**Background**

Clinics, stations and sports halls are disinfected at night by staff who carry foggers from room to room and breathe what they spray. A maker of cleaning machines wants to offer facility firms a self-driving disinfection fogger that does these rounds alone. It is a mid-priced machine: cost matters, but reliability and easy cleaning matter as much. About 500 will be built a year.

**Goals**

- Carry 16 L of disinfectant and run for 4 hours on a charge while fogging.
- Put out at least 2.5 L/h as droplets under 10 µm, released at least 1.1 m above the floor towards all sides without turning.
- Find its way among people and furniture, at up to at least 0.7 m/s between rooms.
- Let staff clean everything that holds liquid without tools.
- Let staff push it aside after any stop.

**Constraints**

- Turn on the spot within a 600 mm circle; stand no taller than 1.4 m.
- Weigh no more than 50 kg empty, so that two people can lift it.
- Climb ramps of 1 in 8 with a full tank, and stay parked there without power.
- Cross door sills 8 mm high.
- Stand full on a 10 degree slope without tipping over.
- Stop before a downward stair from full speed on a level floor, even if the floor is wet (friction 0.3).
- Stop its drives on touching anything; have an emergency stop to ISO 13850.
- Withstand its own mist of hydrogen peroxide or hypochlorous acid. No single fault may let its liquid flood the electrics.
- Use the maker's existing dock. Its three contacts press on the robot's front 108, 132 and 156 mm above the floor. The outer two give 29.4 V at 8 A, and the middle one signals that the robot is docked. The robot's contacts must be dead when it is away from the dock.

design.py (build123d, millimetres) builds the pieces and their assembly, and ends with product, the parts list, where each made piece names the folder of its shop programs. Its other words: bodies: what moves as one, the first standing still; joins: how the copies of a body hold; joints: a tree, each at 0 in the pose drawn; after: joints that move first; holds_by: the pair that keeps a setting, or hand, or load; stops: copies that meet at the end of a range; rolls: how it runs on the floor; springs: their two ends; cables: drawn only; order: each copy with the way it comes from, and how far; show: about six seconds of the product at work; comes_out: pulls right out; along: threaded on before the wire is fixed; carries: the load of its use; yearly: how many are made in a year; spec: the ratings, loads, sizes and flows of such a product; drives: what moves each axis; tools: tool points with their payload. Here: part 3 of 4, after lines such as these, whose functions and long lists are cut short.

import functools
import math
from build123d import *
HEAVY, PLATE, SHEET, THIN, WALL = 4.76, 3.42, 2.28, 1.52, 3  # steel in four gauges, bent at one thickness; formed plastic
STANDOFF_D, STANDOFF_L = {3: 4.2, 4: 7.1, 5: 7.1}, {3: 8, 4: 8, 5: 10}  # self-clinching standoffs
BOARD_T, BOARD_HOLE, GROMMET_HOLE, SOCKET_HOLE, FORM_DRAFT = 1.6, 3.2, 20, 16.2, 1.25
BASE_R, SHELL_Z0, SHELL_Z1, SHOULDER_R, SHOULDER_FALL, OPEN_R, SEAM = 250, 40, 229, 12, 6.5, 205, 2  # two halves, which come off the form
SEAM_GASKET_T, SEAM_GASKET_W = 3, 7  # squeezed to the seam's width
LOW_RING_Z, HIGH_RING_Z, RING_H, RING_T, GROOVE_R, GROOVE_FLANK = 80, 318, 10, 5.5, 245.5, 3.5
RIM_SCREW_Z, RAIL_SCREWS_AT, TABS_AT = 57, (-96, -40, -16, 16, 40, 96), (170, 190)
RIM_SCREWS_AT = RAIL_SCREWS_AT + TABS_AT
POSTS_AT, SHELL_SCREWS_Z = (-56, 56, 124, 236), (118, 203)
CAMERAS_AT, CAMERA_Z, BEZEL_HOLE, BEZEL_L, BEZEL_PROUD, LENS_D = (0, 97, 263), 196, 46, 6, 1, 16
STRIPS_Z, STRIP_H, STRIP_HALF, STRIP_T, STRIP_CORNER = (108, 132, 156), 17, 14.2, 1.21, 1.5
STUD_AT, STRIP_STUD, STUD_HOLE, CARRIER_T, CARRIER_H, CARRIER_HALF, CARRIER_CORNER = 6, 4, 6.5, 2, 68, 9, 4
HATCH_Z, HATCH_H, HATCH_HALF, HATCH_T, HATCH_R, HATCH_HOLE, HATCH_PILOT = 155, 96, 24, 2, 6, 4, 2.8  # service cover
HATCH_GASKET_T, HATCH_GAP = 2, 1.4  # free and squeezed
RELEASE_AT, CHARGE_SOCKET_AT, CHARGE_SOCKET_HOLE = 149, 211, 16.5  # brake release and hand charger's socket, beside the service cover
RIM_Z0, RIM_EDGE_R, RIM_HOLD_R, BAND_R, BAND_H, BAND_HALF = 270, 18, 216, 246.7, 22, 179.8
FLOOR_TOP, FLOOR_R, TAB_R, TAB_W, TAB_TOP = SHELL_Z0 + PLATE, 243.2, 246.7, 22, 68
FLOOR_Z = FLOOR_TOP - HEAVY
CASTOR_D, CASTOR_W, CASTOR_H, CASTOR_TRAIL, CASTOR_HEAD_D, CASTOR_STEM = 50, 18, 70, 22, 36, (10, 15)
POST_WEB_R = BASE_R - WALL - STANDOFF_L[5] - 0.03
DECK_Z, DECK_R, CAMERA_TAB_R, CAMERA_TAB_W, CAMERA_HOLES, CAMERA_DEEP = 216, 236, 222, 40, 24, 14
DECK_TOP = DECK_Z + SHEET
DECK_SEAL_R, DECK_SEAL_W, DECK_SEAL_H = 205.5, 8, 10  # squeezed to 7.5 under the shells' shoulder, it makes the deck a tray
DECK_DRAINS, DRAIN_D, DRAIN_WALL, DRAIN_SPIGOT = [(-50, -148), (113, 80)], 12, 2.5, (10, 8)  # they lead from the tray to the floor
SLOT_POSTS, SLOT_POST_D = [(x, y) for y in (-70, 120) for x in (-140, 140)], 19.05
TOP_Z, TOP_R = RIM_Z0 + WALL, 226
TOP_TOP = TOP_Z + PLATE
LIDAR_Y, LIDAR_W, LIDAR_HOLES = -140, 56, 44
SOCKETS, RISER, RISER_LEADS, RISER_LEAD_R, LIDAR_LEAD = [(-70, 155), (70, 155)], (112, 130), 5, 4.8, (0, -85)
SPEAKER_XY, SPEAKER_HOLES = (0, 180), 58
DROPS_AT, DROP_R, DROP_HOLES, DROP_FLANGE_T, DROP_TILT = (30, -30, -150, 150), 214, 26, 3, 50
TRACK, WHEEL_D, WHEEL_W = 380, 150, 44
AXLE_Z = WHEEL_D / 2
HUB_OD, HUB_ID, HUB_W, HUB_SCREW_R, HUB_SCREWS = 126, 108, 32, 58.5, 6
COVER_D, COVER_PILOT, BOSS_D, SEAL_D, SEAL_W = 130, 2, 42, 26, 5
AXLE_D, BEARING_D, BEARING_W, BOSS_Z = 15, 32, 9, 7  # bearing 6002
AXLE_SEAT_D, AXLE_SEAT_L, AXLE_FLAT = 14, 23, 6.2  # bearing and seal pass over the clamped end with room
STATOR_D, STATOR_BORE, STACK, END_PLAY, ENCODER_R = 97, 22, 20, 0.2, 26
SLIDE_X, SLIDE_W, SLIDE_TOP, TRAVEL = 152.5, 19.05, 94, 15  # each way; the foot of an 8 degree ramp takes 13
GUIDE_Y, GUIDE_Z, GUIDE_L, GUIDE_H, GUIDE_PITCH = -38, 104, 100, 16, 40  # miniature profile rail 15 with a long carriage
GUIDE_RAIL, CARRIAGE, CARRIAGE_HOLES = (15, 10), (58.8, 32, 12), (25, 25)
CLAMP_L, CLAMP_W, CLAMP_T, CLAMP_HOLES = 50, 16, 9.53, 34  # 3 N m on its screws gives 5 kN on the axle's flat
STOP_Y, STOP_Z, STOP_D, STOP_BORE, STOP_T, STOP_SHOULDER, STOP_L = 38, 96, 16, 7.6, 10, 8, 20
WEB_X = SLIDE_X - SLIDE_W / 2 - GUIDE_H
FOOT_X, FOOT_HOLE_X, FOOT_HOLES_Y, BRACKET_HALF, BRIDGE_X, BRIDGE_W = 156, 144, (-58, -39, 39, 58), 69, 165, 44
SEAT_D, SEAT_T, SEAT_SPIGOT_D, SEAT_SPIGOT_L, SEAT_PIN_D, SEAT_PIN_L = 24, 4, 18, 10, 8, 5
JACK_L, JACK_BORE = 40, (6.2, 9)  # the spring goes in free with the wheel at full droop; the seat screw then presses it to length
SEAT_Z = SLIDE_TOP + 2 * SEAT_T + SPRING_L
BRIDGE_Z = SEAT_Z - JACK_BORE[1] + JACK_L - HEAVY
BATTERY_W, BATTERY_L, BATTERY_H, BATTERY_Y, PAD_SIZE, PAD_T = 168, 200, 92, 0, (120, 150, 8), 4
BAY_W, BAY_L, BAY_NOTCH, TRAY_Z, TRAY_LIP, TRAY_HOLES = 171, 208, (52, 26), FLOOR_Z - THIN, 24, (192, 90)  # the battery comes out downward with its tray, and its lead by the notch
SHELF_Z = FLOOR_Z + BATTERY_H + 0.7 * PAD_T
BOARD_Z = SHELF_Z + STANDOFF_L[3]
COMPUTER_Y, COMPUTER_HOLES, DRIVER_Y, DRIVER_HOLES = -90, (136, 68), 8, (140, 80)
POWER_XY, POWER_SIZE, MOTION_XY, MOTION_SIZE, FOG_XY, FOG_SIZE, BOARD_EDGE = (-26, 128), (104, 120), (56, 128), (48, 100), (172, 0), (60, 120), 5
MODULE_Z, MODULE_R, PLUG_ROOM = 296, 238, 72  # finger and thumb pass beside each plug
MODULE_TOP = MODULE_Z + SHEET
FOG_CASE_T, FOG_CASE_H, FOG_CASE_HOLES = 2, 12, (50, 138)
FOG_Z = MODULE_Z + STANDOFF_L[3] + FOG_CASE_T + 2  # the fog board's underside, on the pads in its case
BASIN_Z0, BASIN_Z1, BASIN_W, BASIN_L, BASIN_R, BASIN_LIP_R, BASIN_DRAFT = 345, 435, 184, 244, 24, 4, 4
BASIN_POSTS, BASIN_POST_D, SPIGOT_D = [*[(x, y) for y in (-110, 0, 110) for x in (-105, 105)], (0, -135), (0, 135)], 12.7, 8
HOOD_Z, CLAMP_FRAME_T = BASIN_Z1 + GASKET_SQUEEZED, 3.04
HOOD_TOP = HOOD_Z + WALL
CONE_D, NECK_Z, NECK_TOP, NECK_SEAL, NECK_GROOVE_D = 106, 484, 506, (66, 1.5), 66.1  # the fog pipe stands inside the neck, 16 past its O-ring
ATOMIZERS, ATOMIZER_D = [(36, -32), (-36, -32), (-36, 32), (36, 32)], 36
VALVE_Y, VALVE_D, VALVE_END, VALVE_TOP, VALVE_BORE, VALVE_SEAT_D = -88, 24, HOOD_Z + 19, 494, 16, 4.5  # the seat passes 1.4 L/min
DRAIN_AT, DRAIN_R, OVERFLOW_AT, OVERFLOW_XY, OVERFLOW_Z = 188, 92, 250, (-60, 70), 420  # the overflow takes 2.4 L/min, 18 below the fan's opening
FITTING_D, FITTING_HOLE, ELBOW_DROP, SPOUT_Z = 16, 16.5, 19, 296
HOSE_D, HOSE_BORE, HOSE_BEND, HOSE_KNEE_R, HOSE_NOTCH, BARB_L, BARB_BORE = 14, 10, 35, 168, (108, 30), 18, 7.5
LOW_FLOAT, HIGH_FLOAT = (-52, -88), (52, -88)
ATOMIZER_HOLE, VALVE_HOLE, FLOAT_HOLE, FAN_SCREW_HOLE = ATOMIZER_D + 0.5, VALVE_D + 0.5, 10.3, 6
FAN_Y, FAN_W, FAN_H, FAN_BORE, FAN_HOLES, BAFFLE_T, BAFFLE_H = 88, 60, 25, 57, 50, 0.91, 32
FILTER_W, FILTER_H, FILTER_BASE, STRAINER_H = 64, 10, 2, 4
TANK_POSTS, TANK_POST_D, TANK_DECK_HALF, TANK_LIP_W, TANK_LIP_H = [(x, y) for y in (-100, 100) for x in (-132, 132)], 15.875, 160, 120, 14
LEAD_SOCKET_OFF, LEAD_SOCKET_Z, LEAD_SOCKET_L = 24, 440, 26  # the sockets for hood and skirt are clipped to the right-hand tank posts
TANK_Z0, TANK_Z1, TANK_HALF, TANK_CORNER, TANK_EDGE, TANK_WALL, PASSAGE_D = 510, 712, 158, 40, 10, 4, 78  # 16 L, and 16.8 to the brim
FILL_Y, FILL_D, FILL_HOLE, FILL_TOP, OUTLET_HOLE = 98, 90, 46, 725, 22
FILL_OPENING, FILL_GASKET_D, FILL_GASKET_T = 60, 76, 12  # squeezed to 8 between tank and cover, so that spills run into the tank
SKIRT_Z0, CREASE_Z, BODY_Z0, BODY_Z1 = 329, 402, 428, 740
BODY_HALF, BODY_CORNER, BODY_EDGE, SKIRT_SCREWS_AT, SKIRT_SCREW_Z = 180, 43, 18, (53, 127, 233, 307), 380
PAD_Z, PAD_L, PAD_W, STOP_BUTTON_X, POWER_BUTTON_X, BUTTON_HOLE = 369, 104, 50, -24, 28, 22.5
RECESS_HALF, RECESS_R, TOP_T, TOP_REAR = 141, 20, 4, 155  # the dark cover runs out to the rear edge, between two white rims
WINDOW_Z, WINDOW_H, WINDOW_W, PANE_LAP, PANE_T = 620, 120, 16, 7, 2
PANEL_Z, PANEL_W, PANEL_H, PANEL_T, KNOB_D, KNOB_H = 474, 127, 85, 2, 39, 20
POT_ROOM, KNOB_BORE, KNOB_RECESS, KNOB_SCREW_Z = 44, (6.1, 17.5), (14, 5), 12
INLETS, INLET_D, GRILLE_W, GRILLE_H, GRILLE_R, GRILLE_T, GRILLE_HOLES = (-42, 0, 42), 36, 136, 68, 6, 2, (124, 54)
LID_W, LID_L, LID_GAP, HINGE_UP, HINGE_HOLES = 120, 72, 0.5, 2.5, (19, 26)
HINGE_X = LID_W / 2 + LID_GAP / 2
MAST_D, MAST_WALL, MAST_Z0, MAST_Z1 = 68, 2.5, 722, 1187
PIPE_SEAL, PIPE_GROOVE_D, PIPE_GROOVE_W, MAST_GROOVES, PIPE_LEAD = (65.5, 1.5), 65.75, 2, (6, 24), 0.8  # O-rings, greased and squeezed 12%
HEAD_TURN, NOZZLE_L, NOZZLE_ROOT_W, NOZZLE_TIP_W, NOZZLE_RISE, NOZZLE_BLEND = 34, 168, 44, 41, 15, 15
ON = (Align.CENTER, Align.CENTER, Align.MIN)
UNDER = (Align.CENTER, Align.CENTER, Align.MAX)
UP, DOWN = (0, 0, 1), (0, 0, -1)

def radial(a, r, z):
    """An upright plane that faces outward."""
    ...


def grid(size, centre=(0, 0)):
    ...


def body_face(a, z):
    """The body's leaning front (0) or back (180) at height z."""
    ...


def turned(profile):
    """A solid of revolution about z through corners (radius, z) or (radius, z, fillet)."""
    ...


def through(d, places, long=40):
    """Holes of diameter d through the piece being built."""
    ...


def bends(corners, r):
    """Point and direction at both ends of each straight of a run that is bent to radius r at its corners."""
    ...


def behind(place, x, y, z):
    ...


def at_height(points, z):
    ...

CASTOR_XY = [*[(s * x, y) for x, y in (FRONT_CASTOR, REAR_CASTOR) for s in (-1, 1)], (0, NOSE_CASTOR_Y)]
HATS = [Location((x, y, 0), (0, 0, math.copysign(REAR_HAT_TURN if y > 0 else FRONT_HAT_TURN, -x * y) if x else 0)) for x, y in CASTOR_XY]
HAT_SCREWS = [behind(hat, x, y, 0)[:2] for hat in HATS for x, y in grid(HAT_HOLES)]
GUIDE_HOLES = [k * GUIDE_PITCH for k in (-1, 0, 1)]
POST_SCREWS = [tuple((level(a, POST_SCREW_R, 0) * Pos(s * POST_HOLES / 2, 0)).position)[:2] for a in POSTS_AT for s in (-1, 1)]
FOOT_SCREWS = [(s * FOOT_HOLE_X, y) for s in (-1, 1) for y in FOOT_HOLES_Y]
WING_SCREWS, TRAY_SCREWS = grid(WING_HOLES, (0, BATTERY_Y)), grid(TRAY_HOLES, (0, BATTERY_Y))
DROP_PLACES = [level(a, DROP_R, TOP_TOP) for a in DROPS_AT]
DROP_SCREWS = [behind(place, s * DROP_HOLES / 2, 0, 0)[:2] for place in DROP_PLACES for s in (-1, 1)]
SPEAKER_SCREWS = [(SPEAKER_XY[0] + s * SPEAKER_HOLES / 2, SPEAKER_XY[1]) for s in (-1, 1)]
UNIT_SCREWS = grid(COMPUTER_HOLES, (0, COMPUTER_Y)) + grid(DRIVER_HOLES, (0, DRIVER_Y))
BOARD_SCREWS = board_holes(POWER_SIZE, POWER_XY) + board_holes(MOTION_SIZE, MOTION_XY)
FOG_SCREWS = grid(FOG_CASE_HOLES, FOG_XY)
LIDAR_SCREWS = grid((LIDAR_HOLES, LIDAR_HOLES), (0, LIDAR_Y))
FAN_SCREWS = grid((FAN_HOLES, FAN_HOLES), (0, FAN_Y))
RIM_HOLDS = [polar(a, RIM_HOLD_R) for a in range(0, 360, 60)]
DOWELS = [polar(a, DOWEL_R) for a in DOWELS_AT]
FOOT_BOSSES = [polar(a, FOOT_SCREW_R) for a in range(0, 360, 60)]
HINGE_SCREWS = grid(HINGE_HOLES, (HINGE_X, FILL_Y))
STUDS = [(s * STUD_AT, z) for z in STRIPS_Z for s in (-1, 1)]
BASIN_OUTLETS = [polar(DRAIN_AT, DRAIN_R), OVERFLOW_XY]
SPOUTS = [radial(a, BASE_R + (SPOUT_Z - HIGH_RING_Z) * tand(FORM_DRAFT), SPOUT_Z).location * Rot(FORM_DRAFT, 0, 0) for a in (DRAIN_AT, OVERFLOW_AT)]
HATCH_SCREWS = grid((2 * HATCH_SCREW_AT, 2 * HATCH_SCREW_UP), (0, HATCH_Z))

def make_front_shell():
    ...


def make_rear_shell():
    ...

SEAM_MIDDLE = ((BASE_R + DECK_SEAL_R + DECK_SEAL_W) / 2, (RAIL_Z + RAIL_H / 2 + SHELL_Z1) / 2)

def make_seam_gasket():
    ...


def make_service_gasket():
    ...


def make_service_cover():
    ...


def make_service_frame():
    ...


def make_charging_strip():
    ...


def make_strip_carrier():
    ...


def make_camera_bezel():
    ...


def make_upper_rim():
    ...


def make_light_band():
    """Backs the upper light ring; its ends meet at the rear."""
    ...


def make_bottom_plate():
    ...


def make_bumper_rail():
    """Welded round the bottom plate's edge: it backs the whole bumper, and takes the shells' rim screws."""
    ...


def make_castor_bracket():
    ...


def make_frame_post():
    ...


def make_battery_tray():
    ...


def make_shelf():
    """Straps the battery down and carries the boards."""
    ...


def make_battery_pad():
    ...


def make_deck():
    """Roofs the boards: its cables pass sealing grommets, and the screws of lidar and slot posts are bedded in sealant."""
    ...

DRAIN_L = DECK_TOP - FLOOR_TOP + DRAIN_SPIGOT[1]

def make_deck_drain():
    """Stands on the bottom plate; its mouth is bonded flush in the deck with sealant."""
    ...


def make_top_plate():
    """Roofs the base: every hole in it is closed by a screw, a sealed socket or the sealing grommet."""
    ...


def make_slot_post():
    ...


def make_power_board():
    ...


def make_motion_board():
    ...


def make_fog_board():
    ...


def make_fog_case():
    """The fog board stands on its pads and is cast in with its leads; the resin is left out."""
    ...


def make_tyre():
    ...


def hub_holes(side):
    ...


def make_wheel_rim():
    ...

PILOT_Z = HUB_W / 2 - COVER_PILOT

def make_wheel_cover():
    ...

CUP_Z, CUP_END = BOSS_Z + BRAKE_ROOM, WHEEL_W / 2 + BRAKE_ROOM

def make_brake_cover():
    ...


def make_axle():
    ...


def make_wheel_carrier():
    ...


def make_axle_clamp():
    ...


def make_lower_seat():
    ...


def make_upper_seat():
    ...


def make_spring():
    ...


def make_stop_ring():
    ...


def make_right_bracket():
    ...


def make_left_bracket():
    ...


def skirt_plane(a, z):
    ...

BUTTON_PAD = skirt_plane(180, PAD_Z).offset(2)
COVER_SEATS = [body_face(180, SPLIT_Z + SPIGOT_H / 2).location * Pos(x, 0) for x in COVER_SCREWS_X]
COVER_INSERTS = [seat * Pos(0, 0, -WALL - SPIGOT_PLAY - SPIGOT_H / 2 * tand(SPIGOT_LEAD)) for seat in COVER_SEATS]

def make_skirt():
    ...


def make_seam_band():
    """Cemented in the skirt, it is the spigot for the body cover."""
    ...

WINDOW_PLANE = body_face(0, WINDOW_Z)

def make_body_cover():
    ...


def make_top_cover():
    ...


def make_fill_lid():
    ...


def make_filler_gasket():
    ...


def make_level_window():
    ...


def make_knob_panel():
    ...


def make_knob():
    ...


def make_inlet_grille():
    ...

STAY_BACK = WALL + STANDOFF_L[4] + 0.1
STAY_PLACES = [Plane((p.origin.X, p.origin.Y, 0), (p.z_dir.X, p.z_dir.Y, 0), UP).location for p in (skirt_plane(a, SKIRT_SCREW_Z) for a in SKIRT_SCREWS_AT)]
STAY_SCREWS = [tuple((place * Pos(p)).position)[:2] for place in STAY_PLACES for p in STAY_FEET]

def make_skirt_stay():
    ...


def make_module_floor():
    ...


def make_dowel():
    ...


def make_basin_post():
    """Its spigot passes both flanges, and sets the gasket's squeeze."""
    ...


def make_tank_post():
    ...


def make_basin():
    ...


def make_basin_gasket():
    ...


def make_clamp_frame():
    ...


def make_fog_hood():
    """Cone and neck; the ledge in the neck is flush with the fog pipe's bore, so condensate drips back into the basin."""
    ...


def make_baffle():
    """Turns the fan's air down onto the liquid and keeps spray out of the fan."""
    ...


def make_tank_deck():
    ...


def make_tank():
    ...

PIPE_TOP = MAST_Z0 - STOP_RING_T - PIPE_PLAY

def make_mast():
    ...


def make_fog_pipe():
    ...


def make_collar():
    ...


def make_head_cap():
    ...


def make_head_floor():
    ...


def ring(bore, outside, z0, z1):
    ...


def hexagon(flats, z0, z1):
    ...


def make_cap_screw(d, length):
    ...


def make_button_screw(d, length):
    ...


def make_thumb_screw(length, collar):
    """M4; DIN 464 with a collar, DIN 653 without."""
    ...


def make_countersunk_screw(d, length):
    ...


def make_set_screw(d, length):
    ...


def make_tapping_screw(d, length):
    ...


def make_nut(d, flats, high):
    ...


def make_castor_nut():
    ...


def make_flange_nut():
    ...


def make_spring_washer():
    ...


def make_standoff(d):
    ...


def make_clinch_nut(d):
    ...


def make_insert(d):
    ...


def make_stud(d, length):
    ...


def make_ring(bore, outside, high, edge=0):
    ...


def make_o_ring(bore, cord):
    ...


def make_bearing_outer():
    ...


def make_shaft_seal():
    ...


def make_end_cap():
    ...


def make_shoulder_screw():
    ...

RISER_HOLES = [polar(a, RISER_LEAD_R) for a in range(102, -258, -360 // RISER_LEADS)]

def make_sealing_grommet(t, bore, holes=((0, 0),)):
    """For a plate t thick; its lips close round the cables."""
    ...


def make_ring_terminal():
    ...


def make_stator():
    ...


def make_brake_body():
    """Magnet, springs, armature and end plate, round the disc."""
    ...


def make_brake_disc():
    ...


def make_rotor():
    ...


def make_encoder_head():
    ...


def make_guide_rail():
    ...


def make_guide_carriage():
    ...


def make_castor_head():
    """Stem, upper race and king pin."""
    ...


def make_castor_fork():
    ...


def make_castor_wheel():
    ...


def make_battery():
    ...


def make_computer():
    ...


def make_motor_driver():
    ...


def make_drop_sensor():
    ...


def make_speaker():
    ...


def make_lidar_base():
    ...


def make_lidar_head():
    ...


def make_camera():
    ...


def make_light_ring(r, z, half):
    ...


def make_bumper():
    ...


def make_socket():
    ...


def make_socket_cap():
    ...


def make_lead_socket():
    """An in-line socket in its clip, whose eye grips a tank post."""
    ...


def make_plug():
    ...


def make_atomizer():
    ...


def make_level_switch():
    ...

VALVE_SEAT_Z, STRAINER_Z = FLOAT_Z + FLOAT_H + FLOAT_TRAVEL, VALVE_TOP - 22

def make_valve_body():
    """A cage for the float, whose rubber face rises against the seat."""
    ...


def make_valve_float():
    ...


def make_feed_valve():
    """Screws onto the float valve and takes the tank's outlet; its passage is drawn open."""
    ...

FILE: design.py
def make_strainer():
    """Rim and lifting bar; the mesh is left out."""
    with BuildPart() as strainer:
        add(turned([(6.5, -1.5), (VALVE_BORE / 2 - 0.1, -0.1), (VALVE_BORE / 2 - 0.1, STRAINER_H), (6.5, STRAINER_H)]))
        Box(14, 1, STRAINER_H, align=ON)
    return strainer.part


@functools.cache
def make_basin_outlet(high):
    """Stands on the basin's floor, with its gasket; the elbow is its nut."""
    return turned([(5, -12), (FITTING_D / 2, -12), (FITTING_D / 2, 0), (12, 0), (12, 1), (7, 1.5), (7, high), (5, high)])


def barb(z):
    """The outline of a hose tail that runs from z toward -z."""
    r = HOSE_BORE / 2
    return [(BARB_BORE / 2, z - BARB_L), (r - 0.5, z - BARB_L), (r + 0.4, z - BARB_L + 5), (r, z - BARB_L + 5), (r, z)]


ELBOW_TAIL, TAIL_Z = Location((0, 0, -ELBOW_DROP), (0, -90, 0)), -13


@functools.cache
def make_basin_elbow():
    with BuildPart() as elbow:
        add(hexagon(21, -11, 0))
        Cylinder(8, ELBOW_DROP + 8, align=UNDER)
        with Locations(ELBOW_TAIL):
            add(turned([*barb(TAIL_Z), (7, TAIL_Z), (7, 0), (BARB_BORE / 2, 0)]))
        Cylinder(FITTING_D / 2, 9.6, align=UNDER, mode=Mode.SUBTRACT)
        Cylinder(5, ELBOW_DROP + 5, align=UNDER, mode=Mode.SUBTRACT)
        with Locations(ELBOW_TAIL):
            Cylinder(BARB_BORE / 2, 12, align=UNDER, mode=Mode.SUBTRACT)
    return elbow.part


def make_drain_coupling():
    """Shut, until the drain hose's plug is pushed in."""
    with BuildPart() as coupling:
        add(turned([*barb(TAIL_Z), (FITTING_D / 2, TAIL_Z), (FITTING_D / 2, 0), (11, 0), (11, 10, 1), (6, 10), (6, 0), (0, 0), (0, -3), (BARB_BORE / 2, -3)]))
        with Locations((0, 11.5, 6)):  # thumb latch
            Box(10, 3, 7)
    return coupling.part


def make_overflow_spout():
    return turned([*barb(TAIL_Z), (FITTING_D / 2, TAIL_Z), (FITTING_D / 2, 0), (11, 0), (11, 3), (6.5, 3), (5.5, 12), (BARB_BORE / 2, 12)])


ELBOWS = [Location((*BASIN_OUTLETS[0], BASIN_Z0), (0, 0, DRAIN_AT - 90)), Location((*BASIN_OUTLETS[1], BASIN_Z0), (0, 0, 180))]
TAILS = [end for elbow, spout in zip(ELBOWS, SPOUTS) for end in (elbow * ELBOW_TAIL, spout)]


def make_hose(k):
    """Level from its elbow, then down through the module floor's notch to the rim."""
    start, end = TAILS[2 * k:2 * k + 2]
    knee = HOSE_KNEE_R - math.hypot(*BASIN_OUTLETS[k])
    stops = bends([behind(start, 0, 0, TAIL_Z - 0.5), behind(start, 0, 0, -knee), behind(end, 0, 0, -46), behind(end, 0, 0, TAIL_Z - 0.5)], HOSE_BEND)
    with BuildPart() as hose:
        with BuildLine() as run:
            for j, ((p, heading), (q, _)) in enumerate(zip(stops, stops[1:])):
                TangentArc(p, q, tangent=heading) if j % 2 else Line(p, q)
        with BuildSketch(Plane(stops[0][0], z_dir=stops[0][1])):
            Circle(HOSE_D / 2)
            Circle(HOSE_BORE / 2, mode=Mode.SUBTRACT)
        sweep(path=run.wire())
    return hose.part


@functools.cache
def make_hose_clip():
    with BuildPart() as clip:
        Cylinder(HOSE_D / 2 + 0.3, 6)
        with Locations((HOSE_D / 2 + 1, 0)):  # the ear that is pinched
            Box(3, 5, 6)
        Cylinder(HOSE_D / 2 - 0.3, 6, mode=Mode.SUBTRACT)
    return clip.part


OUTLET_SEAL_Z = VALVE_TOP - 10


def make_tank_outlet():
    r, z = VALVE_BORE / 2 - 0.15, OUTLET_SEAL_Z
    return turned([(4, z - 7), (r - 1, z - 7), (r, z - 5), (r, z - 1.3), (6.3, z - 1.3), (6.3, z + 1.3), (r, z + 1.3), (r, TANK_Z0 - 4), (18, TANK_Z0 - 4), (18, TANK_Z0),
                   (OUTLET_HOLE / 2 - 0.05, TANK_Z0), (OUTLET_HOLE / 2 - 0.05, TANK_Z0 + TANK_WALL), (4, TANK_Z0 + TANK_WALL)])


def make_fill_plug():
    r = FILL_HOLE / 2
    return turned([(1, 0), (r - 3.5, 0), (r - 3.5, -12), (r - 1.5, -12), (r + 0.3, -TANK_WALL), (r + 0.3, 0), (r + 5, 0), (r + 5, 3, 1), (6, 3), (6, 7), (9, 7), (9, 10, 1), (1, 10)])


def make_fan_frame():
    with BuildPart() as frame:
        for z in (0, FAN_H - 4):
            with BuildSketch(Plane.XY.offset(z)):
                RectangleRounded(FAN_W, FAN_W, 4)
            extrude(amount=4)
        Cylinder(FAN_W / 2 - 0.2, FAN_H, align=ON)
        through(FAN_BORE, [(0, 0)], 60)
        through(4.3, grid((FAN_HOLES, FAN_HOLES)), 60)
        Cylinder(15.5, 3, align=ON)
        Cylinder(4, 16, align=ON)
        with PolarLocations(22, 3):
            Box(15, 3, 3, align=ON)
    return frame.part


def make_fan_rotor():
    with BuildPart() as rotor:
        add(turned([(4.05, 3.2), (15.5, 3.2), (15.5, 24, 2), (0, 24), (0, 16.2), (4.05, 16.2)]))
        with Locations((0, 0, 14)):
            with PolarLocations(20.5, 7):
                Box(12, 20, 1, rotation=(50, 0, 0))
    return rotor.part


def make_fan_filter():
    """Base and snap-on guard; the open-cell foam between them is left out."""
    with BuildPart() as guard:
        with BuildSketch():
            RectangleRounded(FILTER_W, FILTER_W, 4)
        extrude(amount=FILTER_H)
        with Locations((0, 0, FILTER_BASE)):
            Box(FILTER_W - 3, FILTER_W - 3, FILTER_H, align=ON, mode=Mode.SUBTRACT)
        with Locations((0, 0, FILTER_H)):
            with GridLocations(12, 1, 3, 1):
                Box(1.5, FILTER_W, 1.5, align=UNDER)
        through(FAN_BORE, [(0, 0)], 2 * FILTER_BASE)
        through(FAN_SCREW_HOLE, grid((FAN_HOLES, FAN_HOLES)))
    return guard.part


def make_pot_body():
    with BuildPart() as body:
        add(turned([(0, -8.5), (8.25, -8.5), (8.25, 0), (3.5, 0), (3.5, 7), (3.06, 7), (3.06, -1.5), (0, -1.5)]))
        with Locations((7.8, 0, 0.5)):  # locating tab
            Box(0.9, 2.2, 2)
        with Locations((0, -9.5, -2)):
            Box(15, 6, 1.2)
        with Locations(*[(x, -14.5, -2) for x in (-5, 0, 5)]):  # lugs
            Box(2, 6, 0.4)
    return body.part


def make_pot_shaft():
    with BuildPart() as shaft:
        add(turned([(0, -1.4), (3, -1.4), (3, 19.5), (2.5, 20), (0, 20)]))
        with Locations((0, -6.5, 15.5)):
            Box(10, 10, 11, mode=Mode.SUBTRACT)
    return shaft.part


def make_pot_nut():
    with BuildPart() as nut:
        add(ring(7, 11.6, 2, 2.5))  # captive washer
        add(hexagon(10, 2.5, 4.5))
        through(7, [(0, 0)])
    return nut.part


def make_stop_body():
    return turned([(0, -13), (11, -13), (11, 0), (14.75, 0), (14.75, 11, 1.2), (9.15, 11), (9.15, 5), (0, 5)])


def make_stop_head():
    return turned([(0, 10), (9, 10), (9, 20), (20, 20, 1.5), (20, 39, 9.5), (0, 39)])


def make_stop_nut():
    with BuildPart() as nut:
        add(ring(22, 29, -8, -2))
        with Locations((0, 0, -5)):
            with PolarLocations(14.5, 12):
                Cylinder(1.45, 6, mode=Mode.SUBTRACT)
    return nut.part


def make_stop_contacts():
    with BuildPart() as blocks:
        with Locations((0, 0, -13)):
            Box(29.5, 29.5, 6, align=UNDER)
        fillet(blocks.edges().filter_by(Axis.Z), 2)
        with Locations((-5, 0, -19), (5, 0, -19)):
            Box(9.7, 38, 28, align=UNDER)
        through(6.5, at_height(grid((10, 28)), -47), 4)  # terminal screws
    return blocks.part


def make_switch_body():
    with BuildPart() as body:
        add(turned([(0, -30), (10, -30), (10, -16), (11, -16), (11, 0), (12.5, 0), (12.5, 1.4), (11.7, 2.2), (8.6, 2.2), (8.6, -3.3), (0, -3.3)]))
        with Locations(*[(x, 0, -33.5) for x in (-5.5, 0, 5.5)]):
            Box(0.5, 2.8, 7)
    return body.part


def make_switch_nut():
    with BuildPart() as nut:
        add(hexagon(25, -5, -2))
        through(22, [(0, 0)])
    return nut.part


def make_switch_button():
    return turned([(0, -0.3), (8.5, -0.3), (8.5, 2.5, 0.25), (0, 2.5)])


def make_hinge_leaf(side):
    """The fixed leaf (1) has the outer knuckles and the pin."""
    axis = lambda y: Location((0, y, HINGE_UP), (90, 0, 0))
    with BuildPart() as leaf:
        with Locations((side * 8.9, 0, 0)):
            Box(12.2, 40, 1, align=ON)
        for y, long in ((-14, 12), (14, 12)) if side > 0 else ((0, 15.6),):
            with Locations((side * 2, y, 0)):
                Box(3.6, long, 1, align=ON)
            with Locations(axis(y)):
                Cylinder(HINGE_UP - 0.1, long)
        with Locations(axis(0)):
            Cylinder(1.25 if side > 0 else 1.3, 40, mode=Mode.ADD if side > 0 else Mode.SUBTRACT)
        through(3.2, [(side * HINGE_HOLES[0] / 2, s * HINGE_HOLES[1] / 2) for s in (-1, 1)])
    return leaf.part


# Where the copies stand. A screw's z points toward its driver; left comes before right.

FLIP, HERE, SIDES = Rot(180, 0, 0), Location(), (-1, 1)

def upright(points, z):
    return [Pos(x, y, z) for x, y in points]


def hanging(points, z):
    return [Pos(x, y, z) * FLIP for x, y in points]


def outboard(side, x, y, z):
    return Plane((side * x, y, z), DOWN, (side, 0, 0)).location


def out(a, r, z):
    return radial(a, r, z).location


WHEELS = [outboard(s, TRACK / 2, 0, AXLE_Z) for s in SIDES]
WHEEL_FACES = [wheel * face for wheel in WHEELS for face in (HERE, FLIP * Rot(0, 0, 180 / HUB_SCREWS))]
BEARINGS = [face * Pos(0, 0, z) for face, z in zip(WHEEL_FACES, 2 * (CUP_Z, BOSS_Z))]
CASTORS = [Location((x, y, CASTOR_H), (0, 0, -90)) for x, y in CASTOR_XY]
SLIDES = [(s * SLIDE_X, 0) for s in SIDES]
GUIDES = [outboard(s, WEB_X, GUIDE_Y, GUIDE_Z) for s in SIDES]
SEAMS = [Rot(0, 0, a) * Plane.XZ.location * Pos(*SEAM_MIDDLE, -SEAM_GASKET_T / 2) for a in (180, 0)]
RELEASE, CHARGE_SOCKET = out(RELEASE_AT, BASE_R, HATCH_Z), out(CHARGE_SOCKET_AT, BASE_R, HATCH_Z)
HOOD_SOCKET, SKIRT_SOCKET = (Location((*post, LEAD_SOCKET_Z), (0, 0, a)) * Pos(0, -LEAD_SOCKET_OFF) for post, a in zip(TANK_POSTS[1::2], (160, 20)))
SKIRT_SEATS = [skirt_plane(a, SKIRT_SCREW_Z).location for a in SKIRT_SCREWS_AT]
PANEL, GRILLE = body_face(0, PANEL_Z).location, body_face(180, PANEL_Z).location
STOP_BUTTON, POWER_BUTTON = (BUTTON_PAD.location * Pos(x, 0) for x in (STOP_BUTTON_X, POWER_BUTTON_X))
STOP_CONTACTS = STOP_BUTTON * Rot(0, 0, 90)
LIDAR, FAN, VALVE, HEAD = Pos(0, LIDAR_Y, DECK_TOP), Pos(0, FAN_Y, HOOD_TOP), Pos(0, VALVE_Y), Rot(0, 0, HEAD_TURN)
HINGE, TOP_COVER = Pos(HINGE_X, FILL_Y, BODY_Z1), Pos(0, 0, BODY_Z1 - TOP_T)
CARRIER_R, SEAL_SQUEEZED = BASE_R - WALL - CARRIER_T - 0.04, 1.6
AT = {
    "Castor bracket screw": upright(HAT_SCREWS, FLOOR_TOP + PLATE),
    "Castor nut": upright(CASTOR_XY, CASTOR_H + PLATE),
    "Wheel screw": [face * Pos(x, y, WHEEL_W / 2 - 0.07) for face in WHEEL_FACES for x, y in hub_holes(1)],
    "Clamp screw": hanging([(x, s * CLAMP_HOLES / 2) for x, _ in SLIDES for s in SIDES], AXLE_Z - AXLE_FLAT - CLAMP_T),
    "Rail screw": [guide * Pos(x, 0, -HEAVY) * FLIP for guide in GUIDES for x in GUIDE_HOLES],
    "Carriage screw": [guide * Pos(x, y, GUIDE_H + SLIDE_W) for guide in GUIDES for x, y in grid(CARRIAGE_HOLES)],
    "Stop screw": [outboard(s, SLIDE_X - SLIDE_W / 2, STOP_Y, STOP_Z) * FLIP for s in SIDES],
    "Seat screw": upright(SLIDES, BRIDGE_Z + HEAVY),
    "Bracket nut": upright(FOOT_SCREWS, FLOOR_TOP + HEAVY),
    "Bracket screw": hanging(FOOT_SCREWS, FLOOR_Z),
    "Sensor screw": upright(SPEAKER_SCREWS, FLOOR_TOP + 2) + upright(DROP_SCREWS, TOP_TOP + DROP_FLANGE_T),
    "Post standoff": [out(a, POST_WEB_R, z) for a in POSTS_AT for z in SHELL_SCREWS_Z],
    "Post nut": upright(POST_SCREWS, FLOOR_TOP + PLATE) + hanging(POST_SCREWS, DECK_Z - PLATE),
    "Post foot screw": hanging(POST_SCREWS, FLOOR_Z),
    "Post head screw": upright(POST_SCREWS, DECK_TOP),
    "Shelf screw": upright(WING_SCREWS, FLOOR_TOP + THIN),
    "Tray screw": hanging(TRAY_SCREWS, TRAY_Z),
    "Board standoff": upright(UNIT_SCREWS + BOARD_SCREWS, SHELF_Z) + upright(FOG_SCREWS, MODULE_Z),
    "Board screw": upright(UNIT_SCREWS, BOARD_Z + 2) + upright(BOARD_SCREWS, BOARD_Z + BOARD_T) + upright(FOG_SCREWS, MODULE_Z + STANDOFF_L[3] + FOG_CASE_T),
    "Camera": [out(a, CAMERA_TAB_R, CAMERA_Z) for a in CAMERAS_AT],
    "Camera screw": [out(a, CAMERA_TAB_R - SHEET, CAMERA_Z) * Pos(s * CAMERA_HOLES / 2, 0) * FLIP for a in CAMERAS_AT for s in SIDES],
    "Camera bezel": [out(a, BASE_R + BEZEL_PROUD - BEZEL_L, CAMERA_Z) for a in CAMERAS_AT],
    "Lidar screw": hanging(LIDAR_SCREWS, DECK_Z),
    "Slot post screw": hanging(SLOT_POSTS, DECK_Z) + upright(SLOT_POSTS, TOP_TOP),
    "Strip stud": [out(a, BASE_R + STRIP_T, z) * FLIP for a, z in STUDS],
    "Strip terminal": [out(a, CARRIER_R, z) * FLIP * Rot(0, 0, 180) for a, z in STUDS[0::2]],
    "Strip washer": [out(a, CARRIER_R, z) * FLIP for a, z in STUDS[1::2]],
    "Strip sleeve": [out(a, CARRIER_R + WALL + CARRIER_T, z) * FLIP for a, z in STUDS],  # the nut clamps strip, sleeve and terminal metal to metal
    "Strip spring washer": [out(a, CARRIER_R - 0.8, z) * FLIP for a, z in STUDS],
    "Strip nut": [out(a, CARRIER_R - 1.7, z) * FLIP for a, z in STUDS],
    "Shell screw": [out(a, BASE_R, z) for a in POSTS_AT for z in SHELL_SCREWS_Z],
    "Rim screw": [out(a, BASE_R, RIM_SCREW_Z) for a in RIM_SCREWS_AT],
    "Service screw": [out(180 + a, BASE_R + HATCH_GAP + HATCH_T, z) for a, z in HATCH_SCREWS],
    "Upper rim screw": hanging(RIM_HOLDS, RIM_Z0),
    "Socket nut": hanging(SOCKETS, TOP_Z) + [CHARGE_SOCKET * Pos(0, 0, -WALL - 0.22) * FLIP],
    "Spout nut": [spout * Pos(0, 0, -WALL - 0.22) * FLIP for spout in SPOUTS],
    "Dowel screw": hanging(DOWELS, TOP_Z),
    "Module nut": upright(DOWELS, MODULE_TOP),
    "Hose clip": [tail * Pos(0, 0, TAIL_Z - 7) for tail in TAILS],
    "Stay standoff": [seat * Pos(0, 0, -STAY_BACK) for seat in SKIRT_SEATS],
    "Stay nut": upright(STAY_SCREWS, MODULE_TOP + SHEET),
    "Stay screw": hanging(STAY_SCREWS, MODULE_Z),
    "Basin post screw": hanging(BASIN_POSTS, MODULE_Z),
    "Hood screw": upright(BASIN_POSTS, HOOD_TOP + CLAMP_FRAME_T),
    "Atomizer nut": hanging(ATOMIZERS, BASIN_Z0),
    "Level switch": upright([LOW_FLOAT], BASIN_Z0 + WALL) + hanging([HIGH_FLOAT], HOOD_Z),
    "Level switch nut": hanging([LOW_FLOAT], BASIN_Z0) + upright([HIGH_FLOAT], HOOD_TOP),
    "Fan screw": hanging(FAN_SCREWS, HOOD_Z - BAFFLE_T),
    "Filter screw": upright(FAN_SCREWS, HOOD_TOP + FAN_H + FILTER_BASE),
    "Tank post screw": hanging(TANK_POSTS, MODULE_Z),
    "Skirt screw": [seat * Pos(0, 0, 0.06) for seat in SKIRT_SEATS],
    "Cover insert": COVER_INSERTS,
    "Cover screw": COVER_SEATS,
    "Knob screw": [PANEL * Location((0, -17.5, PANEL_T + 1 + KNOB_SCREW_Z), (90, 0, 0))],
    "Grille screw": [GRILLE * Pos(x, y, GRILLE_T) for x, y in grid(GRILLE_HOLES)],
    "Grille nut": [GRILLE * Pos(x, y, -WALL) * FLIP for x, y in grid(GRILLE_HOLES)],
    "Collar screw": hanging(FOOT_BOSSES, BODY_Z1 - TOP_T - WALL),
    "Hinge insert": upright(HINGE_SCREWS[0::2] + HINGE_SCREWS[1::2], BODY_Z1),
    "Hinge screw": upright(HINGE_SCREWS[0::2] + HINGE_SCREWS[1::2], BODY_Z1 + 1),
    "Pipe seal": [Pos(0, 0, z) for z in (PIPE_TOP - MAST_GROOVES[0], *[MAST_Z0 + up for up in MAST_GROOVES])],
}


def each(piece, places):
    return [place * piece for place in places]


if __name__ == "__main__":
    assembly = Compound(children=[
        HERE * make_bottom_plate(),  # Bottom plate-1
        HERE * make_bumper_rail(),  # Bumper rail-1
        *each(make_castor_bracket(), HATS),  # Castor bracket
        *each(make_castor_head(), CASTORS),  # Castor head
        *each(make_castor_fork(), CASTORS),  # Castor fork
        *each(make_castor_wheel(), CASTORS),  # Castor wheel
        *each(make_castor_nut(), AT["Castor nut"]),  # Castor nut
        *each(make_cap_screw(4, 8), AT["Castor bracket screw"]),  # Castor bracket screw
        *each(make_axle(), WHEELS),  # Axle
        *each(make_stator(), WHEELS),  # Stator
        *each(make_rotor(), WHEELS),  # Rotor
        *each(make_encoder_head(), [wheel * Pos(ENCODER_R, 0, -4) * FLIP for wheel in WHEELS]),  # Encoder head
        *each(make_ring(BOSS_D + 0.06, 54, 5, 0.4), [face * Pos(0, 0, PILOT_Z - 5) for face in WHEEL_FACES[1::2]]),  # Encoder ring
        *each(make_brake_body(), WHEELS),  # Brake body
        *each(make_brake_disc(), WHEELS),  # Brake disc
        *each(make_wheel_rim(), WHEELS),  # Wheel rim
        *each(make_tyre(), WHEELS),  # Tyre
        *each(make_brake_cover(), WHEELS),  # Brake cover
        *each(make_wheel_cover(), WHEEL_FACES[1::2]),  # Wheel cover
        *each(make_ring(AXLE_D, 20.4, BEARING_W, 0.3), BEARINGS),  # Bearing inner ring
        *each(make_bearing_outer(), BEARINGS),  # Bearing outer ring
        *each(make_end_cap(), [wheel * Pos(0, 0, CUP_END) * FLIP for wheel in WHEELS]),  # Hub cap
        *each(make_shaft_seal(), [face * Pos(0, 0, WHEEL_W / 2) * FLIP for face in WHEEL_FACES[1::2]]),  # Shaft seal
        *each(make_countersunk_screw(4, 12), AT["Wheel screw"]),  # Wheel screw
        *each(make_wheel_carrier(), upright(SLIDES, 0)),  # Wheel carrier
        *each(make_axle_clamp(), hanging(SLIDES, AXLE_Z - AXLE_FLAT)),  # Axle clamp
        *each(make_cap_screw(6, 20), AT["Clamp screw"]),  # Clamp screw
        *each(make_guide_rail(), GUIDES),  # Guide rail
        *each(make_guide_carriage(), GUIDES),  # Guide carriage
        *each(make_cap_screw(4, 12), AT["Rail screw"]),  # Rail screw
        *each(make_cap_screw(3, 22), AT["Carriage screw"]),  # Carriage screw
        *each(make_shoulder_screw(), AT["Stop screw"]),  # Stop screw
        *each(make_stop_ring(), [place * Pos(0, 0, STOP_L - STOP_T) for place in AT["Stop screw"]]),  # Stop ring
        *each(make_lower_seat(), upright(SLIDES, SLIDE_TOP)),  # Lower spring seat
        *each(make_spring(), upright(SLIDES, SLIDE_TOP + SEAT_T)),  # Spring
        *each(make_upper_seat(), hanging(SLIDES, SEAT_Z)),  # Upper spring seat
        *each(make_button_screw(6, JACK_L), AT["Seat screw"]),  # Seat screw
        HERE * make_left_bracket(),  # Left drive bracket-1
        HERE * make_right_bracket(),  # Right drive bracket-1
        *each(make_clinch_nut(6), AT["Bracket nut"]),  # Bracket nut
        *each(make_button_screw(6, 16), AT["Bracket screw"]),  # Bracket screw
        *each(make_drop_sensor(), DROP_PLACES),  # Drop sensor
        Pos(*SPEAKER_XY, FLOOR_TOP) * make_speaker(),  # Speaker-1
        *each(make_button_screw(3, 6), AT["Sensor screw"]),  # Sensor screw
        *each(make_frame_post(), [Rot(0, 0, a) for a in POSTS_AT]),  # Frame post
        *each(make_standoff(5), AT["Post standoff"]),  # Post standoff
        *each(make_clinch_nut(6), AT["Post nut"]),  # Post nut
        *each(make_button_screw(6, 16), AT["Post foot screw"]),  # Post foot screw
        HERE * make_battery_tray(),  # Battery tray-1
        *each(make_button_screw(4, 6), AT["Tray screw"]),  # Tray screw
        Pos(0, BATTERY_Y, FLOOR_Z) * make_battery(),  # Battery-1
        Pos(0, BATTERY_Y, FLOOR_Z + BATTERY_H) * make_battery_pad(),  # Battery pad-1
        HERE * make_shelf(),  # Shelf-1
        *each(make_button_screw(4, 6), AT["Shelf screw"]),  # Shelf screw
        *each(make_standoff(3), AT["Board standoff"]),  # Board standoff
        Pos(0, COMPUTER_Y, BOARD_Z) * make_computer(),  # Computer-1
        Pos(0, DRIVER_Y, BOARD_Z) * make_motor_driver(),  # Motor driver-1
        Pos(*POWER_XY, BOARD_Z) * make_power_board(),  # Power board-1
        Pos(*MOTION_XY, BOARD_Z) * make_motion_board(),  # Motion board-1
        *each(make_button_screw(3, 6), AT["Board screw"]),  # Board screw
        HERE * make_deck(),  # Deck-1
        *each(make_sealing_grommet(SHEET, 5.1), upright(SOCKETS, DECK_Z)),  # Deck grommet
        Pos(*RISER, DECK_Z) * make_sealing_grommet(SHEET, 3.1, RISER_HOLES),  # Riser grommet-1
        Pos(*LIDAR_LEAD, DECK_Z) * make_sealing_grommet(SHEET, 3.1),  # Lidar grommet-1
        Pos(0, 0, DECK_TOP) * make_ring(2 * DECK_SEAL_R, 2 * (DECK_SEAL_R + DECK_SEAL_W), DECK_SEAL_H),  # Deck seal-1
        *each(make_deck_drain(), upright(DECK_DRAINS, DECK_TOP - DRAIN_L)),  # Deck drain
        *each(make_camera(), AT["Camera"]),  # Camera
        *each(make_button_screw(3, 8), AT["Camera screw"]),  # Camera screw
        LIDAR * make_lidar_base(),  # Lidar base-1
        LIDAR * make_lidar_head(),  # Lidar head-1
        *each(make_button_screw(3, 8), AT["Lidar screw"]),  # Lidar screw
        *each(make_slot_post(), upright(SLOT_POSTS, DECK_TOP)),  # Slot post
        *each(make_button_screw(6, 12), AT["Slot post screw"]),  # Slot post screw
        *each(make_button_screw(6, 10), AT["Post head screw"]),  # Post head screw
        HERE * make_front_shell(),  # Front shell-1
        *each(make_seam_gasket(), SEAMS),  # Seam gasket
        HERE * make_strip_carrier(),  # Strip carrier-1
        *each(make_charging_strip(), [Pos(0, 0, z) for z in STRIPS_Z]),  # Charging strip
        *each(make_stud(4, 15), AT["Strip stud"]),  # Strip stud
        *each(make_ring(4.2, 6, WALL + CARRIER_T), AT["Strip sleeve"]),  # Strip sleeve
        *each(make_ring_terminal(), AT["Strip terminal"]),  # Strip terminal
        *each(make_ring(4.3, 9, 0.8), AT["Strip washer"]),  # Strip washer
        *each(make_spring_washer(), AT["Strip spring washer"]),  # Strip spring washer
        *each(make_nut(4, 7, 3.2), AT["Strip nut"]),  # Strip nut
        HERE * make_rear_shell(),  # Rear shell-1
        RELEASE * make_switch_body(),  # Release switch body-1
        RELEASE * make_switch_button(),  # Release switch button-1
        RELEASE * Pos(0, 0, 1.6 - WALL) * make_switch_nut(),  # Release switch nut-1
        CHARGE_SOCKET * make_socket(),  # Charge socket-1
        CHARGE_SOCKET * make_socket_cap(),  # Socket cap-1
        Rot(0, 0, 180) * make_service_frame(),  # Service frame-1
        Rot(0, 0, 180) * make_service_gasket(),  # Service gasket-1
        Rot(0, 0, 180) * make_service_cover(),  # Service cover-1
        *each(make_tapping_screw(3.5, 13), AT["Service screw"]),  # Service screw
        *each(make_button_screw(5, 12), AT["Shell screw"]),  # Shell screw
        *each(make_button_screw(4, 8), AT["Rim screw"]),  # Rim screw
        *each(make_camera_bezel(), AT["Camera bezel"]),  # Camera bezel
        HERE * make_bumper(),  # Bumper-1
        *each(make_light_ring(GROOVE_R, LOW_RING_Z, 89.9), [HERE, Rot(0, 0, 180)]),  # Lower light strip
        HERE * make_top_plate(),  # Top plate-1
        HERE * make_upper_rim(),  # Upper rim-1
        *each(make_button_screw(3, 6), AT["Upper rim screw"]),  # Upper rim screw
        HERE * make_light_band(),  # Light band-1
        HERE * make_light_ring(BAND_R, HIGH_RING_Z, 179),  # Upper light ring-1
        Pos(*RISER, TOP_Z) * make_sealing_grommet(PLATE, 3.1, RISER_HOLES),  # Top grommet-1
        SPOUTS[0] * make_drain_coupling(),  # Drain coupling-1
        SPOUTS[1] * make_overflow_spout(),  # Overflow spout-1
        *each(make_nut(FITTING_D, 19, 5), AT["Spout nut"]),  # Spout nut
        Pos(*SOCKETS[0], TOP_TOP) * make_socket(),  # Power socket-1
        Pos(*SOCKETS[1], TOP_TOP) * make_socket(),  # Signal socket-1
        *each(make_nut(16, 19, 3), AT["Socket nut"]),  # Socket nut
        Pos(*SOCKETS[0], TOP_TOP) * make_plug(),  # Power plug-1
        Pos(*SOCKETS[1], TOP_TOP) * make_plug(),  # Signal plug-1
        HERE * make_module_floor(),  # Module floor-1
        *each(make_dowel(), upright(DOWELS, TOP_TOP)),  # Dowel
        *each(make_button_screw(6, 12), AT["Dowel screw"]),  # Dowel screw
        *each(make_flange_nut(), AT["Module nut"]),  # Module nut
        Pos(*FOG_XY, MODULE_Z + STANDOFF_L[3]) * make_fog_case(),  # Fog case-1
        Pos(*FOG_XY, FOG_Z) * make_fog_board(),  # Fog board-1
        *each(make_skirt_stay(), STAY_PLACES),  # Skirt stay
        *each(make_standoff(4), AT["Stay standoff"]),  # Stay standoff
        *each(make_clinch_nut(4), AT["Stay nut"]),  # Stay nut
        *each(make_button_screw(4, 8), AT["Stay screw"]),  # Stay screw
        *each(make_basin_post(), upright(BASIN_POSTS, MODULE_TOP)),  # Basin post
        *each(make_button_screw(4, 10), AT["Basin post screw"]),  # Basin post screw
        HERE * make_basin(),  # Basin-1
        *each(make_ring(ATOMIZER_HOLE, 50, 2), upright(ATOMIZERS, BASIN_Z0 + WALL)),  # Atomizer seal
        *each(make_atomizer(), upright(ATOMIZERS, BASIN_Z0 + WALL + SEAL_SQUEEZED)),  # Atomizer
        *each(make_nut(ATOMIZER_D, 41, 6), AT["Atomizer nut"]),  # Atomizer nut
        *each(make_level_switch(), AT["Level switch"]),  # Level switch
        *each(make_nut(10, 14, 5), AT["Level switch nut"]),  # Level switch nut
        Pos(*BASIN_OUTLETS[0], BASIN_Z0 + WALL) * make_basin_outlet(2),  # Drain flange-1
        Pos(*BASIN_OUTLETS[1], BASIN_Z0 + WALL) * make_basin_outlet(OVERFLOW_Z - BASIN_Z0 - WALL),  # Overflow pipe-1
        *each(make_basin_elbow(), ELBOWS),  # Basin elbow
        HERE * make_hose(0),  # Drain hose-1
        HERE * make_hose(1),  # Overflow hose-1
        *each(make_hose_clip(), AT["Hose clip"]),  # Hose clip
        Pos(0, 0, BASIN_Z1) * make_basin_gasket(),  # Basin gasket-1
        HERE * make_fog_hood(),  # Fog hood-1
        HERE * make_baffle(),  # Baffle-1
        FAN * make_fan_frame(),  # Fan frame-1
        FAN * make_fan_rotor(),  # Fan rotor-1
        *each(make_tapping_screw(5.5, 9.5), AT["Fan screw"]),  # Fan screw
        FAN * Pos(0, 0, FAN_H) * make_fan_filter(),  # Air filter-1
        *each(make_tapping_screw(5.5, 9.5), AT["Filter screw"]),  # Filter screw
        VALVE * make_valve_body(),  # Valve body-1
        VALVE * make_valve_float(),  # Valve float-1
        VALVE * Pos(0, 0, HOOD_TOP) * make_nut(VALVE_D, 30, 6),  # Valve nut-1
        VALVE * make_feed_valve(),  # Feed valve-1
        VALVE * Pos(0, 0, STRAINER_Z) * make_strainer(),  # Strainer-1
        Pos(0, 0, HOOD_TOP) * make_clamp_frame(),  # Clamp frame-1
        *each(make_thumb_screw(10, 6), AT["Hood screw"]),  # Hood screw
        Pos(0, 0, NECK_Z + MAST_GROOVES[0]) * make_o_ring(*NECK_SEAL),  # Neck seal-1
        HERE * make_tank_deck(),  # Tank deck-1
        *each(make_tank_post(), upright(TANK_POSTS, MODULE_TOP)),  # Tank post
        *each(make_button_screw(6, 12), AT["Tank post screw"]),  # Tank post screw
        HOOD_SOCKET * make_lead_socket(),  # Hood socket-1
        HOOD_SOCKET * make_plug(),  # Hood plug-1
        SKIRT_SOCKET * make_lead_socket(),  # Skirt socket-1
        SKIRT_SOCKET * make_plug(),  # Skirt plug-1
        HERE * make_tank(),  # Tank-1
        VALVE * make_tank_outlet(),  # Tank outlet-1
        VALVE * Pos(0, 0, OUTLET_SEAL_Z) * make_o_ring(12.5, 2),  # Outlet seal-1
        Pos(0, FILL_Y, BODY_Z1 - TOP_T - WALL - FILL_GASKET_T) * make_filler_gasket(),  # Filler gasket-1
        Pos(0, FILL_Y, FILL_TOP) * make_fill_plug(),  # Fill plug-1
        Pos(0, 0, PIPE_TOP) * FLIP * make_fog_pipe(),  # Fog pipe-1
        *each(make_o_ring(*PIPE_SEAL), AT["Pipe seal"]),  # Pipe seal
        HERE * make_skirt(),  # Skirt-1
        HERE * make_seam_band(),  # Seam band-1
        STOP_BUTTON * make_stop_body(),  # Stop button body-1
        STOP_BUTTON * make_stop_head(),  # Stop button head-1
        STOP_BUTTON * Pos(0, 0, 2 - WALL) * make_stop_nut(),  # Stop button nut-1
        STOP_CONTACTS * make_stop_contacts(),  # Stop button contacts-1
        POWER_BUTTON * make_switch_body(),  # Power switch body-1
        POWER_BUTTON * make_switch_button(),  # Power switch button-1
        POWER_BUTTON * Pos(0, 0, 2 - WALL) * make_switch_nut(),  # Power switch nut-1
        HERE * make_body_cover(),  # Body cover-1
        *each(make_insert(4), AT["Cover insert"]),  # Cover insert
        *each(make_thumb_screw(8, 0), AT["Cover screw"]),  # Cover screw
        WINDOW_PLANE.offset(-WALL - PANE_T).location * make_level_window(),  # Level window-1
        PANEL * make_knob_panel(),  # Knob panel-1
        PANEL * make_pot_body(),  # Potentiometer body-1
        PANEL * make_pot_shaft(),  # Potentiometer shaft-1
        PANEL * make_pot_nut(),  # Potentiometer nut-1
        PANEL * Pos(0, 0, PANEL_T + 1) * make_knob(),  # Knob-1
        AT["Knob screw"][0] * make_set_screw(4, 16),  # Knob screw-1
        GRILLE * make_inlet_grille(),  # Inlet grille-1
        *each(make_button_screw(3, 8), AT["Grille screw"]),  # Grille screw
        *each(make_nut(3, 5.5, 2.4), AT["Grille nut"]),  # Grille nut
        TOP_COVER * make_top_cover(),  # Top cover-1

        HERE * make_collar(),  # Collar-1
        *each(make_tapping_screw(2.9, 13), AT["Collar screw"]),  # Collar screw
        TOP_COVER * make_fill_lid(),  # Fill lid-1
        HINGE * make_hinge_leaf(1),  # Hinge fixed leaf-1
        HINGE * make_hinge_leaf(-1),  # Hinge lid leaf-1
        *each(make_insert(3), AT["Hinge insert"]),  # Hinge insert
        *each(make_button_screw(3, 4), AT["Hinge screw"]),  # Hinge screw
        *each(make_button_screw(4, 10), AT["Skirt screw"]),  # Skirt screw
        Pos(0, 0, MAST_Z0) * make_mast(),  # Mast-1
        HEAD * make_head_floor(),  # Head floor-1
        HEAD * make_head_cap(),  # Head cap-1
    ])


# The product

WHITE, BLACK, POWDER, ZINC, BLUE = "#eef0f2 plastic", "black plastic", "black paint", "zinc steel", "#5fd0ff plastic"
STEEL, ALUMINIUM, CUT_STEEL, ACETAL = "mild steel S235", "aluminium 6061-T6", "free-cutting steel 11SMnPb30", "acetal (POM)"
MADE = {
    (STEEL, POWDER): ["Bottom plate", "Bumper rail", "Castor bracket", "Left drive bracket", "Right drive bracket", "Frame post", "Deck", "Top plate", "Module floor", "Skirt stay"],
    ("galvanised steel DX51D", ZINC): ["Battery tray", "Shelf"],
    ("steel C45", ZINC): ["Axle", "Axle clamp"],
    (CUT_STEEL, "blackened steel"): ["Slot post"],
    (CUT_STEEL, ZINC): ["Dowel"],
    ("spring steel", "blackened steel"): ["Spring"],
    ("stainless steel 316", "stainless steel"): ["Baffle", "Clamp frame"],
    (ALUMINIUM, "black anodised aluminium"): ["Wheel rim", "Wheel cover", "Brake cover"],
    (ALUMINIUM, "aluminium"): ["Wheel carrier", "Basin post", "Tank post", "Knob"],
    ("aluminium 5052-H32", "aluminium"): ["Tank deck"],
    ("brass C260", "nickel"): ["Charging strip"],
    (ACETAL, BLACK): ["Lower spring seat", "Upper spring seat"],
    ("ABS", BLACK): ["Camera bezel", "Fog case"],
    ("ABS", WHITE): ["Front shell", "Rear shell", "Service cover", "Service frame", "Strip carrier", "Upper rim", "Light band", "Skirt", "Seam band", "Body cover", "Inlet grille", "Collar", "Head floor", "Head cap"],
    ("ABS", "#34363a plastic"): ["Top cover", "Fill lid"],
    ("acrylic", BLACK): ["Knob panel"],
    ("acrylic", "#1c2630 plastic"): ["Level window"],
    ("PP", "#dcdfd8 plastic"): ["Basin", "Fog hood"],
    ("HDPE", "#e4e6e0 plastic"): ["Tank"],
    ("PVC", WHITE): ["Mast", "Fog pipe"],
    ("PVC", BLACK): ["Deck drain"],
    ("rubber NR", "black rubber"): ["Tyre", "Stop ring"],
    ("foam", "black foam"): ["Battery pad", "Basin gasket", "Filler gasket"],  # soft closed-cell EPDM
    ("foam", "white foam"): ["Seam gasket", "Service gasket"],
    ("FR4", "green"): ["Power board", "Motion board", "Fog board"],
}
STANDARD = {  # screws in metal threads carry a nylon patch or medium threadlocker
    "ISO7380 M3x4": ["Hinge screw"], "ISO7380 M3x6": ["Sensor screw", "Board screw", "Upper rim screw"], "ISO7380 M3x8": ["Camera screw", "Lidar screw", "Grille screw"],
    "ISO7380 M4x6": ["Shelf screw", "Tray screw"], "ISO7380 M4x8": ["Rim screw", "Stay screw"], "ISO7380 M4x10": ["Skirt screw", "Basin post screw"], "ISO7380 M5x12": ["Shell screw"],
    "ISO7380 M6x10": ["Post head screw"], "ISO7380 M6x12": ["Dowel screw", "Slot post screw", "Tank post screw"], "ISO7380 M6x16": ["Bracket screw", "Post foot screw"],
    "ISO7380 M6x40": ["Seat screw"], "ISO4762 M3x22": ["Carriage screw"], "ISO4762 M4x8": ["Castor bracket screw"], "ISO4762 M4x12": ["Rail screw"], "ISO4762 M6x20": ["Clamp screw"],
    "ISO10642 M4x12": ["Wheel screw"], "ISO4026 M4x16": ["Knob screw"],
    "TAPPING 2.9x13": ["Collar screw"], "TAPPING 3.5x13": ["Service screw"], "TAPPING 5.5x9.5": ["Fan screw", "Filter screw"],
    "ISO4032 M3": ["Grille nut"], "ISO4032 M4": ["Strip nut"], "ISO7040 M10": ["Castor nut"], "ISO7089 M4": ["Strip washer"],
    "CLINCH M4": ["Stay nut"], "CLINCH M6": ["Bracket nut", "Post nut"], "INSERT M3x4": ["Hinge insert"], "INSERT M4x4": ["Cover insert"],
    "STANDOFF M3x8": ["Board standoff"], "STANDOFF M4x8": ["Stay standoff"], "STANDOFF M5x10": ["Post standoff"], "STUD M4x15": ["Strip stud"],
    "BEARING 6002": ["Bearing inner ring", "Bearing outer ring"],
    "ORING 66x1.5": ["Neck seal"], "ORING 12.5x2": ["Outlet seal"], "ORING 65.5x1.5": ["Pipe seal"],
}
BLACK_SCREWS = ["Shell screw", "Rim screw", "Skirt screw", "Upper rim screw", "Post head screw", "Slot post screw", "Dowel screw", "Post foot screw", "Hinge screw"]
KINDS = {
    **{name: {"material": "stainless steel 316", "finish": "blackened steel" if name in BLACK_SCREWS else "stainless steel"}
       for size, some in STANDARD.items() for name in some if size.startswith(("ISO7380", "TAPPING", "ISO4032", "ISO4026", "ISO7040"))},
    **{name: {"material": "rubber FKM", "finish": "brown rubber"} for size, some in STANDARD.items() for name in some if size.startswith("ORING")},
}


def unit(name, material, finish, grams, *threads, **more):
    return {"bought": name, "material": material, "finish": finish, "grams": grams, **({"threads": list(threads)} if threads else {}), **more}


def thread(male, d, pitch, z0, z1, at=(0, 0)):
    return {"male": male, "d": d, "pitch": pitch, "from": [*at, z0], "to": [*at, z1]}


def names(piece, first, last=None):
    return [f"{piece}-{k}" for k in range(first, (last or first) + 1)]


def share(piece, count, k):
    """The k-th run of count copies."""
    return names(piece, count * (k - 1) + 1, count * k)


def ones(*pieces, k=1):
    return [f"{piece}-{k}" for piece in pieces]


def way(place):
    return [round(v, 5) for v in Plane(place).z_dir]


def put(copies, towards=None, travel=60, **more):
    step = {"put": [copies] if isinstance(copies, str) else copies, **more}
    return step | ({"from": list(towards), "travel": travel} if towards else {})


def fit(piece, copies=None, travel=25):
    """Steps that bring copies in along their own axes."""
    by_way = {}
    for copy in copies or names(piece, 1, len(AT[piece])):
        by_way.setdefault(tuple(way(AT[piece][int(copy.rpartition("-")[2]) - 1])), []).append(copy)
    return [put(some, towards, travel) for towards, some in by_way.items()]


def aside(name, steps, towards, travel):
    return [{"group": name, "steps": steps}, put("@" + name, towards, travel)]


def back(towards):
    return [-v for v in towards]


def castor_steps(k):
    return aside(f"castor {k}", [put(f"Castor bracket-{k}"), put(ones("Castor head", "Castor fork", "Castor wheel", k=k), DOWN, 50), *fit("Castor nut", names("Castor nut", k))], UP, 80)


def drive_steps(k, side, bracket):
    outward, inward = (side, 0, 0), (-side, 0, 0)

    def cover(name, j, towards, *more):
        steps = [put(f"{name}-{k}"), put(ones("Bearing inner ring", "Bearing outer ring", k=j), back(towards), 30), *more]
        return [*aside(f"wheel cover {j}", steps, towards, 60), *fit("Wheel screw", share("Wheel screw", HUB_SCREWS, j))]

    wheel = [put(f"Axle-{k}"), put(ones("Stator", "Rotor", k=k), outward, 60), put(f"Encoder head-{k}", inward, 50), put(ones("Brake body", "Brake disc", k=k), outward, 30),
             put(f"Wheel rim-{k}", inward, 80), put(f"Tyre-{k}", outward, 60), *cover("Brake cover", 2 * k - 1, outward, put(f"Hub cap-{k}", outward, 15)),
             *cover("Wheel cover", 2 * k, inward, put(f"Shaft seal-{k}", inward, 15), put(f"Encoder ring-{k}", outward, 15))]
    carrier = [put(f"Wheel carrier-{k}"), put(f"Lower spring seat-{k}", UP, 45), *aside(f"stop {k}", [put(f"Stop screw-{k}"), put(f"Stop ring-{k}", outward, 40)], inward, 20),
               put(f"Spring-{k}", UP, 30), put(f"Upper spring seat-{k}", UP, 30)]
    steps = [put(bracket), *fit("Bracket nut", share("Bracket nut", len(FOOT_HOLES_Y), k), 10), put(ones("Guide rail", "Guide carriage", k=k), outward, 45), *fit("Rail screw", share("Rail screw", 3, k)),
             *aside(f"carrier {k}", carrier, outward, 55), *fit("Carriage screw", share("Carriage screw", 4, k)), *aside(f"wheel {k}", wheel, DOWN, 110),
             put(f"Axle clamp-{k}", DOWN, 30), *fit("Clamp screw", share("Clamp screw", 2, k)), *fit("Seat screw", names("Seat screw", k), JACK_L + 5)]
    return aside(f"drive {k}", steps, UP, 100)


def hose_steps(k, hose):
    # The hose is clipped on its elbow. Its second clip rides open on it; once the module is down, the free end is pushed on the spout, and that clip is slid up and crimped
    tail = TAILS[2 * k - 2]
    return [put(f"Basin elbow-{k}", DOWN, 20), *aside(f"hose {k}", [put(hose), put(f"Hose clip-{2 * k - 1}", way(tail), 15)], back(way(tail)), 25)]
